Builders of welders, battery chargers and DC supplies need a single-phase bridge rectifier module: one insulated block that turns AC mains into full-wave DC. A fitter bolts it to an earthed, cooled heat sink and connects four cables. Many of the sets are carried to site, so mass counts. A failed module is replaced whole.

The heat sinks exist. They have four M6 tapped holes on 53 x 67 mm, and the screws carry plain washers 12 mm across. AC cables arrive from one long side and DC cables leave from the other. Their M6 lugs have a palm up to 5 mm thick and a round nose 10 mm from the hole centre. An enclosure and a fast fuse are provided by the set.

The maker packages power semiconductors and buys in its diode chips. There is money for one housing tool, which must also serve a planned three-phase module with a third AC terminal.

| Need | Target or limit |
|---|---|
| Yearly volume | 50,000 |
| Output | 180 A DC, with the base at 80 °C |
| Supply | up to 480 V, 50 or 60 Hz |
| Reverse peak on each diode | 1,400 V |
| Heat resistance, each diode to the base | at most 0.2 K/W |
| Insulation, circuit to base | 2,500 V for one minute |
| Between bare terminals | 8 mm through air, 12 mm over the surface |
| Tightening, terminals and fixings | 5 N m |
| Module temperature | -40 to 100 °C |
| Size, with a lug palm under each screw | 110 x 90 x 55 mm, lug barrels and cables excluded |
| Mass | 400 g |
| Factory cost | at most 14 US dollars |

# The design

**What the current and the voltage ask**

I size the module for 200 A, a ninth over the brief. Each diode conducts half the time, so it carries 100 A mean and 200/√2 = 141 A RMS. A bought 14 mm square chip rated at 1,600 V and 100 A loses 110 W, so four lose 440 W. With about 15 W in the copper, 455 W must leave through the base, while the circuit stays insulated from it.

The terminals see two loads. A 5 N m torque on M6 gives about 5/(0.2 x 0.006) = 4.2 kN of clamping force. The cables also tug, and neither load may reach the solder.

**Four diodes on three tiles**

All four chips lie cathode down, so one type serves. Two stand on a common plus island. The other two stand on the AC islands, one each, and their anodes lead to a minus island.

One ceramic under everything would be 91 mm long. Copper shrinks about 10 parts per million per kelvin more than alumina, so over 200 K of cooling the mismatch is 0.18 mm. I split it into two AC tiles of 18 x 42 mm and a DC tile of 54 x 42 mm; the longest then sees 0.11 mm.

The tiles are 0.63 mm alumina with 0.3 mm copper brazed to both faces. Aluminium nitride conducts several times better, but the cost aim rules it out as long as alumina meets the heat target. With the heat spread over about 230 mm², the alumina adds 0.00063/(24 x 0.00023) = 0.11 K/W. Silicon, solder and copper bring the estimate to 0.17 K/W. Bare margins of 1.5 mm surround the copper, and 2.5 mm separates the plus and minus islands.

**Strips instead of wires**

Aluminium bond wires of 0.5 mm have only 0.2 mm² each, and need a bonding step of their own. Copper strips of 11 x 1 mm give 11 mm² and are soldered in the same furnace pass as the chips. Two single jumpers link the AC islands to the plus chips, and one double jumper links both AC chips to minus. They arch 5.2 mm clear of the islands. A 0.5 mm molybdenum plate between each anode and its jumper keeps the copper's expansion off the silicon.

**Where the four lugs go**

The AC screws are 73 mm apart at the rear, and the DC screws 36.5 mm apart at the front, with 23 mm between the rows. Placed directly opposite each other, two 10 mm lug noses would leave 3 mm. Staggered by 18.25 mm, the screw centres are 29.4 mm apart and the noses 9.4 mm.

The nearest bare tabs are still only about 7 mm apart in a straight line. Ribs 4.5 mm high would lengthen that to about 10 mm through air and 15 mm over the surface. But the noses of the longest lugs come within 0.3 mm of the long rib, and dirt can bridge that gap. Their palms reach 1.5 + 5 = 6.5 mm above the case, so over such a low rib they would miss the 12 mm by about 3 mm.

The ribs between the terminals are therefore 10.5 mm high. From palm to palm, the surface now climbs 4 mm, crosses 2 mm and drops 4 mm. Opposite noses come within 1.5 mm of the rib only at places at least 8.5 mm apart along it, which makes √(8.5² + 10²) = 13 mm. Through air it is about 13 mm too.

**A nut under a folded tab**

Moulded-in threaded inserts would have to be loaded into the mould, 200,000 a year. Instead, loose M6 nuts drop into hexagonal pockets in the case, and each terminal's tab is folded over its nut. Tightening pulls the nut up against the tab, so only metal is squeezed. A captive spring washer keeps a little force on the joint if the copper settles. The 16 mm screw still fills the nut under a 5 mm lug, and without a lug its tip has 1.1 mm left in a blind well.

The terminals are nickel-plated copper, 1.5 mm thick. Below the lug they are nowhere narrower than 13.5 mm: 200/20 = 10 A/mm². That exceeds busbar practice, but the path is short and cooled at its foot.

**Soft below, hard above**

Epoxy throughout would strain the chips and jumpers as it warms and cools. Gel throughout would let a cable pull on the solder. So silicone gel covers the circuit up to 14 mm above the heat sink, and 7.5 mm of epoxy lies on it. Each terminal has a bow in the gel, which spares its foot, and notches in the epoxy, which grip its stem.

About 41 cm³ of gel swells by some 3.4 cm³ between 25 and 110 °C, or 0.75 mm of level. The epoxy is therefore cured at 110 °C, ten degrees above the brief's limit, on the swollen gel, which in service only draws back.

**A copper base that starts out curved**

Aluminium would save about 135 g and meet the mass limit. It also expands more, which raises the mismatch with alumina from about 10 to 16 parts per million per kelvin, and needs special plating before it takes solder. I choose 3 mm copper for the life of the solder, provided that the buyer accepts the mass.

The cooling tiles pull the base hollow. It is pressed convex beforehand to a 4,000 mm radius, which is 97²/(8 x 4,000) = 0.29 mm over its length. The fixing screws flatten what is left.

**One case for two modules**

The case is a single moulding in glass-filled, flame-retardant PBT. The body is 54.5 mm wide at its foot, just inside the 55 mm left between the rows of washers. Its 100 mm length follows from 91 mm of tiles, 0.5 mm of play and a 4 mm wall at each end. A third AC slit and nut pocket serve the three-phase module. Here both stay empty. Fills poured through that slit would have no way in once it holds a terminal, so both modules take them through a 6 mm hole in the front right corner of the top. The hole is 10 mm clear of the nearest lug, with no nut pocket below it, and the air leaves by the slits.

The mould has two halves and no side cores, which asks for 0.75 degrees of draft and openings that all run vertically. The flat copper is blanked, and the strips come from progressive dies; both suit 50,000 a year. Chips, nuts and screws with captive washers are bought.

**Order of assembly**

1. Braze the copper to the ceramics.
2. Stack base, tiles, chips, molybdenum plates, jumpers and terminals in a jig; solder in one pass, wash and test.
3. Lay a bead of silicone adhesive and lower the case over the straight tabs.
4. Pour and cure the gel, then the epoxy.
5. Drop in the nuts and fold the tabs.
6. Test the insulation; fit screws and label.

**Check against the brief**

- Volume: to be tested on the first production runs.
- Output: to be tested. At 200 A the estimate is 80 + 110 x 0.17 = 99 °C in the chip.
- Supply and reverse peak: met by chips rated at 1,600 V, where 1,400 V is asked; 480 V has a peak of 679 V.
- Heat resistance: estimated at 0.17 K/W, to be tested.
- Insulation to base: to be tested. The ceramic sees 2.5/0.63 = 4 kV/mm.
- Between bare terminals: met through air, where 8 mm is asked. With the longest lugs it is about 13 mm, both through air and over the surface; without lugs it is more. Over the surface, the 12 mm isn't yet sure: the play of lugs and nuts must be worked out, and the ribs raised if it takes too much.
- Tightening: to be tested, at the nut pockets and, once they have sleeves, at the flanges.
- Temperature: to be tested by cycling.
- Size: met, 100 x 80 x 46.7 mm over a 5 mm lug, within 110 x 90 x 55 mm.
- Mass: missed, 494 g. The copper base is about 195 g of it. Does the buyer accept that, or prefer an aluminium base at about 494 - 135 = 359 g, with a shorter solder life? Aluminium conducts heat little more than half as well as copper, so such a base must first be tested against the 0.2 K/W.
- Heat sink and lugs: met, with two holes and two open slots on 53 x 67 mm.
- Shared housing tool: not met yet. The third AC terminal has its slit and pocket, and the filling hole leaves that slit free. But the slit lacks the 1.5 mm round edge that the other tabs are folded over, which the case must gain, and the three-phase circuit has still to be laid out in the chamber.
- Cost: not costed; the sum against 14 dollars is due before release. Alumina, stamped copper and loose nuts serve it, but sleeves for the flanges will add to it.

The plain plastic flanges are a weak spot. The washers press on them with about 53 MPa at the holes and 87 MPa at the slots, and the plastic creeps when hot. Spring washers make up for little of that, so the screws need retightening after the first hours. That leaves the fixing open: the flanges must get metal sleeves, U-shaped at the slots, which aren't in the model yet. A tab pulled upward is estimated to yield from about 80 N, so heavy cables need their own clamps. The base's curve must be trimmed on the first soldered samples.

**A base that waits for the buyer**

The lighter aluminium base isn't in the model that follows. Release waits for the buyer's answer about the mass, which is 94 g over the limit with the copper one.

design.py (build123d, millimetres) builds the pieces and their assembly, and ends with product, the parts list, where each made piece names the folder of its shop programs. Its other words: bodies: what moves as one, the first standing still; joins: how the copies of a body hold; joints: a tree, each at 0 in the pose drawn; stops: copies that meet at the end of a range; order: each copy with the way it comes from, and how far; show: about six seconds of the product at work; stands: false if it is held, hung or bolted down; mounted: what a wall, door or bench holds; comes_out: pulls right out; part_of: the larger machine; in_place: wound, tied or threaded where it sits; yearly: how many are made in a year; spec: the ratings, loads, sizes and flows of such a product; tools: tool points with their payload.

FILE: design.py
"""Single-phase bridge rectifier module, 200 A, 1600 V: AC at the rear, plus front left, minus front right."""
from math import copysign, cos, radians, tan

from build123d import *


# Case
LENGTH, WIDTH, BODY_W, CORNER_R = 100, 80, 54.5, 2
PROUD, FLANGE_TOP, TOP = 0.4, 6.5, 33  # heights above the heat sink: rim, flanges, top
DRAFT, EDGE_R = 0.75, 0.4
WALL, END_WALL, ROOT_R = 2.5, 4, 0.6  # the end walls have no flange, and reach in over the baseplate to seal on it
RIM, RIM_GAP = 1.2, 0.3  # the rim round the baseplate
LINER, LINER_GAP = 0.9, 0.2  # the rim round its notches, which locates the case
BEAD_W, BEAD_H = 1.5, 0.6  # rebate for the glue bead round the chamber; a land of 1 or more dams it all round
RIB_T, RIB_H = 2.5, 10.5  # the ribs rise 4 past the palm of a 5 mm lug
GUSSET_T = 2
GUSSETS = [(40, 12.75, 14), (14, 5.5, 5)]  # x, reach, height; the rear flange has the same
FIX_X, FIX_Y, FIX_D, SLOT_Y = 26.5, 33.5, 6.5, 32  # ISO 4762 M6 screws on 53 x 67, with DIN 127 and ISO 7089 washers (12 across)
SLIT_W, AC_SLIT_L, DC_SLIT_L = 2, 17, 20
SLIT_LEAD, ANVIL_R = 0.6, 1.5  # a funnel under each slit, and the round edge that a tab is folded over
POCKET_AF, POCKET_H, POCKET_LEAD, WELL_D = 10.5, 5.5, 0.6, 7.5  # for ISO 4032 M6 nuts
WELL_H, BOSS_WALL = 7, 1.8
FILL_D, FILL_AT = 6, (41.5, -18)  # the filling hole, clear of all five terminals and their bosses
MARK_L, MARK_W, MARK_H, MARK_X = 5, 0.8, 0.3, 31.5  # polarity signs
WAVE_L, WAVE_RISE, WAVE_Y = 6, 0.6, 25
LABEL_L, LABEL_H, LABEL_T, LABEL_R, LABEL_Z = 70, 20.5, 0.1, 1, 22

# Baseplate
PLATE_L, PLATE_W = LENGTH - 2 * (RIM + RIM_GAP), WIDTH - 2 * (RIM + RIM_GAP)
PLATE_T, PLATE_R = 3, 1.5  # thickness
DOME_R = 4000  # pressed convex toward the heat sink, against the pull of the cooling substrates
NOTCH_W = FIX_D + 2 * (LINER + LINER_GAP)

# Substrates: alumina with copper brazed to both faces
FOIL_T, CERAMIC_T, FOIL_R, MARGIN = 0.3, 0.63, 1, 1.5
FOIL_L, AC_FOIL_W, DC_FOIL_W, ISLAND_GAP = 39, 15, 51, 2.5
AC_TILE_X, TILE_Y = 36.5, 3.25
MINUS_W, MINUS_L = 23, 21.5  # the minus island takes the front right corner of the DC substrate
EDGE_X, EDGE_Y = DC_FOIL_W / 2, FOIL_L / 2
SPLIT_X, SPLIT_Y = EDGE_X - MINUS_W - ISLAND_GAP, MINUS_L + ISLAND_GAP - EDGE_Y
PLUS_OUTLINE = [(-EDGE_X, -EDGE_Y), (SPLIT_X, -EDGE_Y), (SPLIT_X, SPLIT_Y), (EDGE_X, SPLIT_Y), (EDGE_X, EDGE_Y), (-EDGE_X, EDGE_Y)]
FLOOR = PLATE_T + 2 * FOIL_T + CERAMIC_T

# Chips and jumpers
CHIP_W, CHIP_T, BUFFER_W, BUFFER_T, BUFFER_R = 14, 0.35, 11.5, 0.5, 1
PLUS_CHIP_X, PLUS_ROW_Y, MINUS_ROW_Y = 13, 8.75, -7.25
SOLDER_T = 0.1  # drawn only on the chips' two faces; the layers under substrates and feet are allowed for in the terminals' blanks
CHIP_H = CHIP_T + 2 * SOLDER_T
ANODE_H = CHIP_H + BUFFER_T  # the step between a jumper's feet, each of which stands on one more layer
JUMPER_W, JUMPER_T, JUMPER_R, JUMPER_H, JUMPER_FOOT = 11, 1, 1, 5.7, 10
AC_FOOT_X, MINUS_FOOT_X = 35, 17

# Terminals
PITCH, SCREW_Y, STEM_Y = 36.5, 11.5, 22
STRIP_T, TAB_HOLE = 1.5, 6.6  # for cable lugs M6, up to 5 thick and 10 from hole to nose
BEND_R, FOLD_INNER_R = 1.2, ANVIL_R  # soft copper; the fold is wider, as it is made after plating
TAB_GAP = 0.05  # stem and tab spring back from the anvil by this
AC_TAB = dict(stem_w=16, tab_w=16, tab_end=18, corner=0.8)
DC_TAB = dict(stem_w=17, tab_w=19, tab_end=19.5, corner=1.5)
BOW_W, BOW_REACH, BOW_H, TOE = 13.5, 6, 6.3, 0.25  # the foot, and the bow that spares its solder
SHOULDER_H, KEY_H, KEY_R = 10, 13.5, 1  # the stem widens, then notches key it in the epoxy
FOLD_R = FOLD_INNER_R + STRIP_T / 2
TAB_Z = TOP + TAB_GAP
FOLD_H = TAB_Z - FOLD_INNER_R - FLOOR
K_FACTOR = 0.38  # where the neutral layer of a bend lies
STRAIGHT_H = FOLD_H - 2 * SOLDER_T + radians(90) * (FOLD_INNER_R + K_FACTOR * STRIP_T)  # where the tab begins before it is folded
TAB_HOLE_AT = STEM_Y - SCREW_Y - FOLD_R
ANVIL_Y = STEM_Y - STRIP_T / 2 - TAB_GAP
SLIT_Y = ANVIL_Y + SLIT_W / 2

# Fills: gel over the chips and bows, under an unbroken cap of epoxy that takes in the notches and the nut bosses' ends
GEL_TOP, EPOXY_TOP = 14, 21.5

# Screws, washers and nuts: ISO metric M6 x 1
THREAD_D, THREAD_P, HEX_AF, HEAD_H, NUT_H = 6, 1, 10, 4, 5.2
SCREW_L, TIP_CHAMFER = 16, 0.6
NECK_D, NECK_L, WASHER_BORE = 5.3, 4, 5.6  # the thread is rolled with the washers on, and keeps them captive
CROSS_L, CROSS_W, CROSS_H = 6.4, 1.3, 3
WASHER_D, WASHER_T = 15, 1.5
SPRING_D, SPRING_T = 11.8, 1.6
WASHER_Z = TAB_Z + STRIP_T
HEAD_Z = WASHER_Z + WASHER_T + SPRING_T

# Places
AC_SCREWS = [(-PITCH, SCREW_Y), (PITCH, SCREW_Y)]
DC_SCREWS = [(-PITCH / 2, -SCREW_Y), (PITCH / 2, -SCREW_Y)]
SCREWS = AC_SCREWS + DC_SCREWS
SCREW_TURNS = [-15, 85, 15, 0]
NUTS = [Pos(*at) * Rot(0, 0, 30) for at in SCREWS]  # flats toward the end walls
POCKETS = [place * Location((0, 0, TOP), (180, 0, 0)) for place in NUTS + [Pos(0, SCREW_Y)]]  # the fifth stays empty
SLITS = [(x, SLIT_Y, AC_SLIT_L) for x in (-PITCH, 0, PITCH)] + [(x, -SLIT_Y, DC_SLIT_L) for x, _ in DC_SCREWS]
SLOTS = [(-FIX_X, -WIDTH / 2), (FIX_X, -WIDTH / 2)]
HOLES = [(-FIX_X, FIX_Y), (FIX_X, FIX_Y)]
AC_TILES = [(-AC_TILE_X, TILE_Y), (AC_TILE_X, TILE_Y)]
CHIPS = [(-PLUS_CHIP_X, PLUS_ROW_Y), (PLUS_CHIP_X, PLUS_ROW_Y), (-AC_TILE_X, MINUS_ROW_Y), (AC_TILE_X, MINUS_ROW_Y)]
ON_FLOOR = (Align.CENTER, Align.CENTER, Align.MIN)

# Middle lines of the bent strips, above the islands
FOOT_MID, ANODE_MID = JUMPER_T / 2, ANODE_H + JUMPER_T / 2
SINGLE_FEET = [(0, ANODE_MID), (AC_FOOT_X - PLUS_CHIP_X, FOOT_MID)]
DOUBLE_FEET = [(-AC_TILE_X, ANODE_MID), (MINUS_FOOT_X, FOOT_MID), (AC_TILE_X, ANODE_MID)]
BOW_PATH = [(-TOE, STRIP_T / 2), (BOW_REACH, STRIP_T / 2), (BOW_REACH, BOW_H), (0, BOW_H), (0, SHOULDER_H)]


def lean(z):
    """How far the drafted walls have come in at height z."""
    return (z - PROUD) * tan(radians(DRAFT))


def jumper_path(feet):
    """A strip that comes down on each foot and arches between them."""
    path = []
    for x, z in feet:
        left, right = x - JUMPER_FOOT / 2, x + JUMPER_FOOT / 2
        path += [(left, JUMPER_H), (left, z), (right, z), (right, JUMPER_H)]
    return path[1:-1]


def slot_sketch(width):
    with BuildSketch() as slots:
        with Locations(*SLOTS):
            SlotCenterToCenter(2 * (WIDTH / 2 - SLOT_Y), width, rotation=90)
    return slots.sketch


def chamber():
    # The room inside the walls, from the baseplate up
    with BuildPart() as room:
        with BuildSketch(Plane.XY.offset(PLATE_T)):
            RectangleRounded(LENGTH - 2 * END_WALL, BODY_W - 2 * WALL, 1)
        extrude(amount=TOP - WALL - PLATE_T, taper=DRAFT)
        fillet(room.edges().group_by(Axis.Z)[-1], ROOT_R)
    return room.part


def barriers():
    """Ribs between the terminals, which lengthen the creepage; their ends slope at 45 degrees."""
    inset = 2 * (lean(TOP) + EDGE_R)
    with BuildPart() as ribs:
        with BuildSketch(Plane.XY.offset(TOP)):
            Rectangle(LENGTH, RIB_T)
            with Locations((0, -BODY_W / 4)), GridLocations(PITCH, 0, 3, 1):
                Rectangle(RIB_T, BODY_W / 2)
            with Locations((0, BODY_W / 4)), GridLocations(PITCH, 0, 2, 1):
                Rectangle(RIB_T, BODY_W / 2)
        extrude(amount=RIB_H, taper=DRAFT)
        with BuildSketch(Plane.XY.offset(TOP)):
            Rectangle(LENGTH - inset, BODY_W - inset)
        extrude(amount=RIB_H, taper=45, mode=Mode.INTERSECT)
        fillet(ribs.edges().filter_by_position(Axis.Z, TOP + 1, TOP + RIB_H + 1), EDGE_R / 2)
    return ribs.part


def gusset(reach, height):
    """A triangular web between a flange and the wall."""
    root = BODY_W / 2 - WALL / 2
    toe = BODY_W / 2 + reach - EDGE_R
    with BuildPart() as web:
        with BuildSketch(Plane.XY.offset(FLANGE_TOP)):
            Rectangle(GUSSET_T, WIDTH, align=(Align.CENTER, Align.MIN))
        extrude(amount=height, taper=DRAFT)
        with BuildSketch(Plane.YZ):
            crest = FLANGE_TOP + height
            Polygon((root, FLANGE_TOP), (toe, FLANGE_TOP), (BODY_W / 2 - lean(crest), crest), (root, crest), align=None)
        extrude(amount=GUSSET_T, both=True, mode=Mode.INTERSECT)
        slope = web.faces().sort_by(Axis.Y)[-1]
        fillet(slope.edges().sort_by(SortBy.LENGTH)[-2:], EDGE_R)
    return web.part


def fixing_cores():
    """Slots in the front flange and holes in the rear one, widening upward."""
    width = FIX_D + 2 * lean(FLANGE_TOP)
    with BuildPart() as cores:
        with BuildSketch():
            add(slot_sketch(width))
            with Locations(*HOLES):
                Circle(width / 2)
        extrude(amount=FLANGE_TOP, taper=DRAFT)
        mirror(about=Plane.XY.offset(FLANGE_TOP / 2), mode=Mode.REPLACE)
    return cores.part


def nut_pocket(wall=0):
    """Upside down: a hexagon with a lead-in, and a blind well for the screw's tip. With a wall, the boss round them."""
    with BuildPart() as pocket:
        with BuildSketch():
            RegularPolygon(POCKET_AF / 2 + wall, 6, major_radius=False)
        extrude(amount=POCKET_H + wall, taper=DRAFT)
        with BuildSketch():
            RegularPolygon(POCKET_AF / 2 + POCKET_LEAD, 6, major_radius=False)
        extrude(amount=2 * POCKET_LEAD, taper=45)
        with BuildSketch(Plane.XY.offset(POCKET_H + wall)):
            Circle(WELL_D / 2 + wall)
        extrude(amount=WELL_H, taper=DRAFT)
        fillet(pocket.edges().group_by(Axis.Z)[-1], ROOT_R + wall / 2)
    return pocket.part


def bead_room():
    with BuildPart() as rebate:
        with BuildSketch(Plane.XY.offset(PLATE_T)):
            RectangleRounded(LENGTH - 2 * (END_WALL - BEAD_W), BODY_W - 2 * (WALL - BEAD_W), 1 + BEAD_W)
        extrude(amount=BEAD_H)
    return rebate.part


def make_case():
    room, rebate, ribs, fixings = chamber(), bead_room(), barriers(), fixing_cores()
    pocket, boss = nut_pocket(), nut_pocket(BOSS_WALL)
    webs = [Rot(0, 0, turn) * Pos(side * x, 0) * gusset(reach, height)
            for x, reach, height in GUSSETS for side in (-1, 1) for turn in (0, 180)]
    with BuildPart() as case:
        # Flanges and body
        for width, top in (WIDTH, FLANGE_TOP), (BODY_W, TOP):
            with BuildSketch(Plane.XY.offset(PROUD)):
                RectangleRounded(LENGTH, width, CORNER_R)
            extrude(amount=top - PROUD, taper=DRAFT)
            fillet(case.edges().group_by(Axis.Z)[-1], EDGE_R)
        add([ribs, *webs])
        # Recess for the baseplate, the chamber over it, and the fixings
        with BuildSketch(Plane.XY.offset(PROUD)):
            RectangleRounded(LENGTH - 2 * RIM, WIDTH - 2 * RIM, PLATE_R)
            add(slot_sketch(FIX_D + 2 * LINER), mode=Mode.SUBTRACT)
        extrude(amount=PLATE_T - PROUD, mode=Mode.SUBTRACT)
        add([room, rebate, fixings], mode=Mode.SUBTRACT)
        # Bosses under the top
        with Locations(*POCKETS):
            add(boss)
        ceiling = case.faces().filter_by(Plane.XY).sort_by_distance((0, 0, TOP - WALL))[0]
        fillet([edge for root in ceiling.inner_wires() for edge in root.edges()], ROOT_R)
        # Nut pockets
        with Locations(*POCKETS):
            add(pocket, mode=Mode.SUBTRACT)
        # Slits for the tabs
        for x, y, length in SLITS:
            with BuildSketch(Plane.YZ.offset(x)), Locations((y, TOP - WALL)):
                Rectangle(SLIT_W, WALL, align=(Align.CENTER, Align.MIN))
                Trapezoid(SLIT_W + 2 * SLIT_LEAD, SLIT_LEAD, 45, align=(Align.CENTER, Align.MIN))
            extrude(amount=length / 2, both=True, mode=Mode.SUBTRACT)
        anvils = [(x, copysign(ANVIL_Y, y), TOP) for x, y in SCREWS]
        fillet([case.edges().sort_by_distance(at)[0] for at in anvils], ANVIL_R)
        # Filling hole for the gel and the epoxy
        with BuildSketch(Plane.XY.offset(TOP - WALL)), Locations(FILL_AT):
            Circle(FILL_D / 2)
        extrude(amount=WALL, taper=DRAFT, mode=Mode.SUBTRACT)
        # Plus, minus and AC signs
        with BuildSketch(Plane.XY.offset(TOP)):
            with Locations((-MARK_X, -SLIT_Y), (MARK_X, -SLIT_Y)):
                Rectangle(MARK_L, MARK_W)
            with Locations((-MARK_X, -SLIT_Y)):
                Rectangle(MARK_W, MARK_L)
            with BuildLine():
                SagittaArc((-WAVE_L / 2, WAVE_Y), (0, WAVE_Y), WAVE_RISE)
                SagittaArc((0, WAVE_Y), (WAVE_L / 2, WAVE_Y), -WAVE_RISE)
            trace(line_width=MARK_W)
        extrude(amount=MARK_H)
    return case.part


def make_baseplate():
    # As on the heat sink: soldering takes out most of the dome that it is pressed with, and the fixing screws the rest
    with BuildPart() as plate:
        with BuildSketch() as outline:
            Rectangle(PLATE_L, PLATE_W)
            add(slot_sketch(NOTCH_W), mode=Mode.SUBTRACT)
            fillet(outline.vertices().filter_by(lambda v: abs(v.Y) > FIX_Y), PLATE_R)
            with Locations(*HOLES):
                Circle(FIX_D / 2, mode=Mode.SUBTRACT)
        extrude(amount=PLATE_T)
    return plate.part


def flat_piece(length, width, thickness, radius):
    with BuildPart() as piece:
        with BuildSketch():
            RectangleRounded(length, width, radius)
        extrude(amount=thickness)
    return piece.part


def ceramic(foil_w):
    return flat_piece(foil_w + 2 * MARGIN, FOIL_L + 2 * MARGIN, CERAMIC_T, FOIL_R)


def make_ac_ceramic():
    return ceramic(AC_FOIL_W)


def make_dc_ceramic():
    return ceramic(DC_FOIL_W)


# The copper is stamped and brazed to metallised lands, where a substrate maker bonds whole sheets and etches them
def make_ac_foil():
    return flat_piece(AC_FOIL_W, FOIL_L, FOIL_T, FOIL_R)


def make_backing_foil():
    return flat_piece(DC_FOIL_W, FOIL_L, FOIL_T, FOIL_R)


def make_plus_island():
    with BuildPart() as island:
        with BuildSketch() as outline:
            Polygon(*PLUS_OUTLINE, align=None)
            fillet(outline.vertices(), FOIL_R)
        extrude(amount=FOIL_T)
    return island.part


def make_minus_island():
    return flat_piece(MINUS_W, MINUS_L, FOIL_T, FOIL_R)


def make_diode_chip():
    # Cathode below, anode on top inside a glass rim; a plain plate with its solder here
    with BuildPart() as chip:
        Box(CHIP_W, CHIP_W, CHIP_H, align=ON_FLOOR)
    return chip.part


def make_buffer_plate():
    return flat_piece(BUFFER_W, BUFFER_W, BUFFER_T, BUFFER_R)


def bent_strip(plane, path, width, thickness, radius):
    with BuildPart() as strip:
        with BuildSketch(plane):
            with BuildLine():
                FilletPolyline(*path, radius=radius + thickness / 2)
            trace(line_width=thickness)
        extrude(amount=width / 2, both=True)
    return strip.part


def make_single_jumper():
    """From an AC island to the anode of a chip on the plus island."""
    return bent_strip(Plane.XZ, jumper_path(SINGLE_FEET), JUMPER_W, JUMPER_T, JUMPER_R)


def make_double_jumper():
    """From the anodes of the chips on both AC islands to the minus island."""
    return bent_strip(Plane.XZ, jumper_path(DOUBLE_FEET), JUMPER_W, JUMPER_T, JUMPER_R)


def terminal(stem_w, tab_w, tab_end, corner, folded=True):
    """Foot, bow, stem and tab; the tab passes the slit straight and is then folded over its nut."""
    bow = bent_strip(Plane.YZ, BOW_PATH, BOW_W, STRIP_T, BEND_R)
    stem_top = FOLD_H if folded else STRAIGHT_H
    tab_plane = Plane(origin=(0, FOLD_R, TAB_Z - FLOOR)) if folded else Plane.XZ.shift_origin((0, 0, stem_top)).offset(-STRIP_T / 2)
    tab_l, step, flare = tab_end - FOLD_R, (stem_w - BOW_W) / 2, (tab_w - stem_w) / 2
    with BuildPart() as part:
        add(bow)
        with BuildSketch(Plane.XZ):
            Polygon((0, SHOULDER_H), (BOW_W / 2, SHOULDER_H), (stem_w / 2, SHOULDER_H + step), (stem_w / 2, stem_top), (0, stem_top), align=None)
            with Locations((stem_w / 2, KEY_H)):
                Circle(KEY_R, mode=Mode.SUBTRACT)
            mirror(about=Plane.YZ)
        extrude(amount=STRIP_T / 2, both=True)
        if folded:
            revolve(part.faces().sort_by(Axis.Z)[-1], Axis((0, FOLD_R, FOLD_H), (-1, 0, 0)), 90)
        with BuildSketch(tab_plane) as tab:
            Rectangle(tab_w, tab_l, align=(Align.CENTER, Align.MIN))
            chamfer(tab.vertices().group_by(Axis.Y)[-1], corner)
            if flare:
                chamfer(tab.vertices().group_by(Axis.Y)[0], flare)
            with Locations((0, TAB_HOLE_AT)):
                Circle(TAB_HOLE / 2, mode=Mode.SUBTRACT)
        extrude(amount=STRIP_T)
    return part.part


def make_ac_terminal(folded=True):
    return terminal(**AC_TAB, folded=folded)


def make_dc_terminal(folded=True):
    return terminal(**DC_TAB, folded=folded)


def make_nut():
    # Pulled up against its tab; without the screw it drops to the pocket's floor. No chamfers
    with BuildPart() as nut:
        with BuildSketch():
            RegularPolygon(HEX_AF / 2, 6, major_radius=False)
            Circle(THREAD_D / 2, mode=Mode.SUBTRACT)
        extrude(amount=NUT_H)
    return nut.part


def make_screw():
    corner_r = HEX_AF / 2 / cos(radians(30))
    with BuildPart() as screw:
        with BuildSketch():
            RegularPolygon(corner_r, 6)
        extrude(amount=HEAD_H)
        with BuildSketch(Plane.XZ):
            Polygon((0, 0), (corner_r + 0.1, 0), (corner_r + 0.1, HEAD_H - 0.8), (HEX_AF / 2 - 0.4, HEAD_H), (0, HEAD_H), align=None)
        revolve(axis=Axis.Z, mode=Mode.INTERSECT)
        with BuildSketch():
            Circle(NECK_D / 2)
        extrude(amount=-NECK_L)
        with BuildSketch(Plane.XY.offset(-NECK_L)):
            Circle(THREAD_D / 2)
        extrude(amount=NECK_L - SCREW_L)
        chamfer(screw.edges().sort_by(Axis.Z)[0], TIP_CHAMFER)
        # Cross recess PH3
        for turn in -45, 45:
            with BuildSketch(Plane.XZ.rotated((0, 0, turn))):
                Polygon((-CROSS_L / 2, HEAD_H), (-CROSS_W, HEAD_H - CROSS_H), (CROSS_W, HEAD_H - CROSS_H), (CROSS_L / 2, HEAD_H), align=None)
            extrude(amount=CROSS_W / 2, both=True, mode=Mode.SUBTRACT)
        with Locations((0, 0, HEAD_H - CROSS_H)):
            Cone(CROSS_W / 3, CROSS_W * 1.2, CROSS_H, align=ON_FLOOR, mode=Mode.SUBTRACT)
    return screw.part


def make_flat_washer():
    with BuildPart() as washer:
        Cylinder(WASHER_D / 2, WASHER_T, align=ON_FLOOR)
        chamfer(washer.edges().sort_by(Axis.Z)[-1], 0.3)
        Hole(WASHER_BORE / 2)
    return washer.part


def make_spring_washer():
    """A split ring, pressed flat from a free height of 3."""
    with BuildPart() as washer:
        Cylinder(SPRING_D / 2, SPRING_T, align=ON_FLOOR)
        Hole(WASHER_BORE / 2)
        with Locations(Location((SPRING_D / 2, 0, SPRING_T / 2), (30, 0, 0))):
            Box(SPRING_D / 2, 0.4, 4 * SPRING_T, mode=Mode.SUBTRACT)
    return washer.part


def make_label():
    return flat_piece(LABEL_L, LABEL_H, LABEL_T, LABEL_R)


def copies(piece, places):
    return [place * piece for place in places]


def circuit():
    """The copies of each piece that is soldered up on the baseplate."""
    ceramic_z, island_z = PLATE_T + FOIL_T, FLOOR - FOIL_T
    layout = {
        make_ac_foil: [Pos(*at, z) for z in (PLATE_T, island_z) for at in AC_TILES],
        make_ac_ceramic: [Pos(*at, ceramic_z) for at in AC_TILES],
        make_backing_foil: [Pos(0, -TILE_Y, PLATE_T)],
        make_dc_ceramic: [Pos(0, -TILE_Y, ceramic_z)],
        make_plus_island: [Pos(0, -TILE_Y, island_z)],
        make_minus_island: [Pos(EDGE_X - MINUS_W / 2, MINUS_L / 2 - EDGE_Y - TILE_Y, island_z)],
        make_diode_chip: [Pos(*at, FLOOR) for at in CHIPS],
        make_buffer_plate: [Pos(*at, FLOOR + CHIP_H) for at in CHIPS],
        make_single_jumper: [Pos(*at, FLOOR) * Rot(0, 0, turn) for at, turn in zip(CHIPS, (180, 0))],
        make_double_jumper: [Pos(0, MINUS_ROW_Y, FLOOR)],
        make_ac_terminal: [Pos(x, STEM_Y, FLOOR) * Rot(0, 0, 180) for x, _ in AC_SCREWS],
        make_dc_terminal: [Pos(x, -STEM_Y, FLOOR) for x, _ in DC_SCREWS],
    }
    return {make: copies(make(), places) for make, places in layout.items()}


def make_glue_bead():
    rebate, room = bead_room(), chamber()
    with BuildPart() as bead:
        add(rebate)
        add(room, mode=Mode.SUBTRACT)
    return bead.part


def fill(bottom, top):
    """A level layer in the chamber, round all that stands there."""
    room, inside = chamber(), sum(circuit().values(), copies(nut_pocket(BOSS_WALL), POCKETS))
    with BuildPart() as layer:
        add(room)
        with Locations((0, 0, bottom)):
            Box(LENGTH, WIDTH, top - bottom, align=ON_FLOOR, mode=Mode.INTERSECT)
        add(inside, mode=Mode.SUBTRACT)
    return layer.part


def make_gel_potting():
    return fill(PLATE_T, GEL_TOP)


def make_epoxy_potting():
    return fill(GEL_TOP, EPOXY_TOP)


if __name__ == "__main__":
    inside = circuit()
    on_screws = [Pos(*at) * Rot(0, 0, turn) for at, turn in zip(SCREWS, SCREW_TURNS)]
    assembly = Compound(children=[
        Location() * make_baseplate(),  # Baseplate-1
        Location() * make_case(),  # Case-1
        *inside[make_ac_foil],  # AC foil
        *inside[make_ac_ceramic],  # AC ceramic
        *inside[make_backing_foil],  # Backing foil
        *inside[make_dc_ceramic],  # DC ceramic
        *inside[make_plus_island],  # Plus island
        *inside[make_minus_island],  # Minus island
        *inside[make_diode_chip],  # Diode chip
        *inside[make_buffer_plate],  # Buffer plate
        *inside[make_single_jumper],  # Single jumper
        *inside[make_double_jumper],  # Double jumper
        *inside[make_ac_terminal],  # AC terminal
        *inside[make_dc_terminal],  # DC terminal
        Location() * make_glue_bead(),  # Glue bead-1
        Location() * make_gel_potting(),  # Gel potting-1
        Location() * make_epoxy_potting(),  # Epoxy potting-1
        *copies(make_nut(), [place * Pos(0, 0, TAB_Z - NUT_H) for place in NUTS]),  # Nut
        *copies(make_flat_washer(), [Pos(*at, WASHER_Z) for at in SCREWS]),  # Flat washer
        *copies(make_spring_washer(), [Pos(*at, HEAD_Z - SPRING_T) * Rot(0, 0, 90) for at in SCREWS]),  # Spring washer
        *copies(make_screw(), [place * Pos(0, 0, HEAD_Z) for place in on_screws]),  # Screw
        Pos(0, lean(LABEL_Z) - BODY_W / 2, LABEL_Z) * Rot(90 - DRAFT, 0, 0) * make_label(),  # Label-1
    ])


def named(piece, *numbers):
    return [f"{piece}-{n}" for n in numbers]


def made(name, material, finish, **more):
    return {name: {"folder": name.lower().replace(" ", "_"), "material": material, "finish": finish, **more}}


def from_above(*names, travel=45):
    return {"put": list(names), "from": [0, 0, 1], "travel": travel}


FOUR = 1, 2, 3, 4
TERMINALS = named("AC terminal", 1, 2) + named("DC terminal", 1, 2)
CLAMPS = ["AC left", "AC right", "plus", "minus"]
SEMS = {"bought": "cross-recessed hexagon head screw M6x16 with captive spring washer and plain washer, as GB/T 9074.13",
        "material": "nickel-plated steel", "finish": "nickel"}
OPEN = 360 * (TAB_Z - HEAD_Z + SCREW_L + TIP_CHAMFER) / THREAD_P  # degrees until a screw is out of its nut

product = {
    "name": "Single-phase bridge rectifier module, 200 A 1600 V",
    "yearly": 50000,
    "pieces": {
        **made("Baseplate", "copper ETP", "nickel"),
        **made("Case", "PBT-GF30 V0", "black plastic"),
        **made("AC foil", "copper OFHC", "copper"),
        **made("AC ceramic", "ceramic Al2O3", "white"),
        **made("Backing foil", "copper OFHC", "copper"),
        **made("DC ceramic", "ceramic Al2O3", "white"),
        **made("Plus island", "copper OFHC", "copper"),
        **made("Minus island", "copper OFHC", "copper"),
        **made("Buffer plate", "molybdenum", "nickel"),
        **made("Single jumper", "copper ETP", "copper"),
        **made("Double jumper", "copper ETP", "copper"),
        **made("AC terminal", "copper ETP", "nickel", set=True),
        **made("DC terminal", "copper ETP", "nickel", set=True),
        **made("Glue bead", "silicone", "grey rubber"),
        **made("Gel potting", "silicone gel", "clear"),
        **made("Epoxy potting", "cast epoxy", "black plastic"),
        **made("Label", "polyester film", "#c9cbd3 plastic"),
        "Diode chip": {"bought": "glass-passivated rectifier diode chip 14 x 14, anode 12.5 x 12.5, solderable, 1600 V 100 A, 110 W loss",
                       "material": "silicon", "finish": "dark grey", "grams": 0.16},
        "Nut": {"bought": "ISO4032 M6", "finish": "nickel"},
        "Flat washer": {**SEMS, "grams": 1.8},
        "Spring washer": {**SEMS, "grams": 1},
        "Screw": {**SEMS, "grams": 6,
                  "threads": [{"male": True, "d": THREAD_D, "pitch": THREAD_P, "from": [0, 0, -NECK_L], "to": [0, 0, -SCREW_L]}]},
    },
    "bodies": {"module": ["Baseplate-1"],
               **{clamp: [f"Screw-{n}", f"Spring washer-{n}", f"Flat washer-{n}"] for n, clamp in zip(FOUR, CLAMPS)}},
    "joins": [
        # Silver-copper foil on the metallised lands, in a furnace; a graphite nest sets the islands and weighs them down
        *[[f"AC foil-{n + face}", f"AC ceramic-{n}", "braze"] for n in (1, 2) for face in (0, 2)],
        *[[foil, "DC ceramic-1", "braze"] for foil in ("Backing foil-1", "Plus island-1", "Minus island-1")],
        # Soft solder, in one pass through a vacuum oven; a jig nests the flat pieces, and its guide plate holds the four tabs as the slits will
        *[[foil, "Baseplate-1", "solder"] for foil in ("AC foil-1", "AC foil-2", "Backing foil-1")],
        *[[f"Diode chip-{n}", island, "solder"] for n, island in zip(FOUR, ["Plus island-1", "Plus island-1", "AC foil-3", "AC foil-4"])],
        *[[f"Buffer plate-{n}", f"Diode chip-{n}", "solder"] for n in FOUR],
        *[[f"Single jumper-{n}", land, "solder"] for n in (1, 2) for land in (f"Buffer plate-{n}", f"AC foil-{n + 2}")],
        *[["Double jumper-1", land, "solder"] for land in ("Buffer plate-3", "Minus island-1", "Buffer plate-4")],
        *[[foot, island, "solder"] for foot, island in zip(TERMINALS, ["AC foil-3", "AC foil-4", "Plus island-1", "Minus island-1"])],
        ["Case-1", "Baseplate-1", "glue"],
        *[["Glue bead-1", held, "glue"] for held in ("Baseplate-1", "Case-1")],
        ["Gel potting-1", "Baseplate-1", "glue"],
        *[["Epoxy potting-1", held, "glue"] for held in ["Case-1", *TERMINALS]],
        ["Label-1", "Case-1", "glue"],
    ],
    "joints": [{"name": clamp, "type": "screw", "on": "module", "moves": clamp, "at": [*at, HEAD_Z], "axis": [0, 0, 1],
                "pitch": THREAD_P, "range": [0, OPEN], "comes_out": True} for clamp, at in zip(CLAMPS, SCREWS)],
    "stops": [{"joint": clamp, "at": 0, "between": [f"Flat washer-{n}", tab]} for n, clamp, tab in zip(FOUR, CLAMPS, TERMINALS)],
    "order": [
        {"put": ["Baseplate-1"]},
        *[{"group": f"AC substrate {n}", "steps": [{"put": [f"AC foil-{n}"]}, from_above(f"AC ceramic-{n}"), from_above(f"AC foil-{n + 2}")]} for n in (1, 2)],
        {"group": "DC substrate", "steps": [{"put": ["Backing foil-1"]}, from_above("DC ceramic-1"), from_above("Plus island-1", "Minus island-1")]},
        from_above("@AC substrate 1"), from_above("@AC substrate 2"), from_above("@DC substrate"),
        from_above(*named("Diode chip", *FOUR)),
        from_above(*named("Buffer plate", *FOUR)),
        from_above(*named("Single jumper", 1, 2), "Double jumper-1"),
        from_above(*TERMINALS),
        {"put": ["Glue bead-1"], "in_place": "poured"},  # laid on wet; the case presses it to shape
        from_above("Case-1", travel=60),
        {"put": ["Gel potting-1"], "in_place": "poured"},
        {"put": ["Epoxy potting-1"], "in_place": "poured"},
        from_above(*named("Nut", *FOUR)),  # then the tabs are folded over them
        *[from_above(f"Screw-{n}", f"Spring washer-{n}", f"Flat washer-{n}") for n in FOUR],
        {"put": ["Label-1"], "from": [0, -1, 0], "travel": 20},
    ],
    "show": [{"move": {clamp: OPEN for clamp in CLAMPS}, "seconds": 3}, {"move": {clamp: 0 for clamp in CLAMPS}, "seconds": 3}],
    "part_of": "power supply, on its heat sink",  # which also gives the fuse, the earth and the cover
    "stands": False, "mounted": ["Baseplate-1", "Case-1"],  # in use, four screws clamp both to the heat sink
    "spec": {
        "size": [LENGTH, WIDTH, TOP + RIB_H],  # without lugs, the ribs stand higher than the screws
        "grams": 494,
        "volts": 480, "amps": 200, "hz": 50, "ka": 1.8,  # AC supply, DC output, and the surge that it bears for 10 ms
        "watts_lost": 455, "cooling": "heat sink with fan", "celsius": [-40, 110],  # 440 W in the chips, the rest in the strips
        "mates": [["Baseplate-1", f"holes {2 * FIX_X:g}"], *[[tab, "lug M6"] for tab in TERMINALS],
                  *[[screw, "stud M6"] for screw in named("Screw", *FOUR)]],
        "swap": {"pull": [0, 0, 1], "grip": "Case-1", "live": False, "tools": True},
        "loads": [*[{"joint": clamp, "newton_metres": 5} for clamp in CLAMPS],  # tightening torque
                  *[{"on": screw, "newtons": 150, "way": [0, 0, -1]} for screw in named("Screw", *FOUR)]],  # a screwdriver's push
    },
}
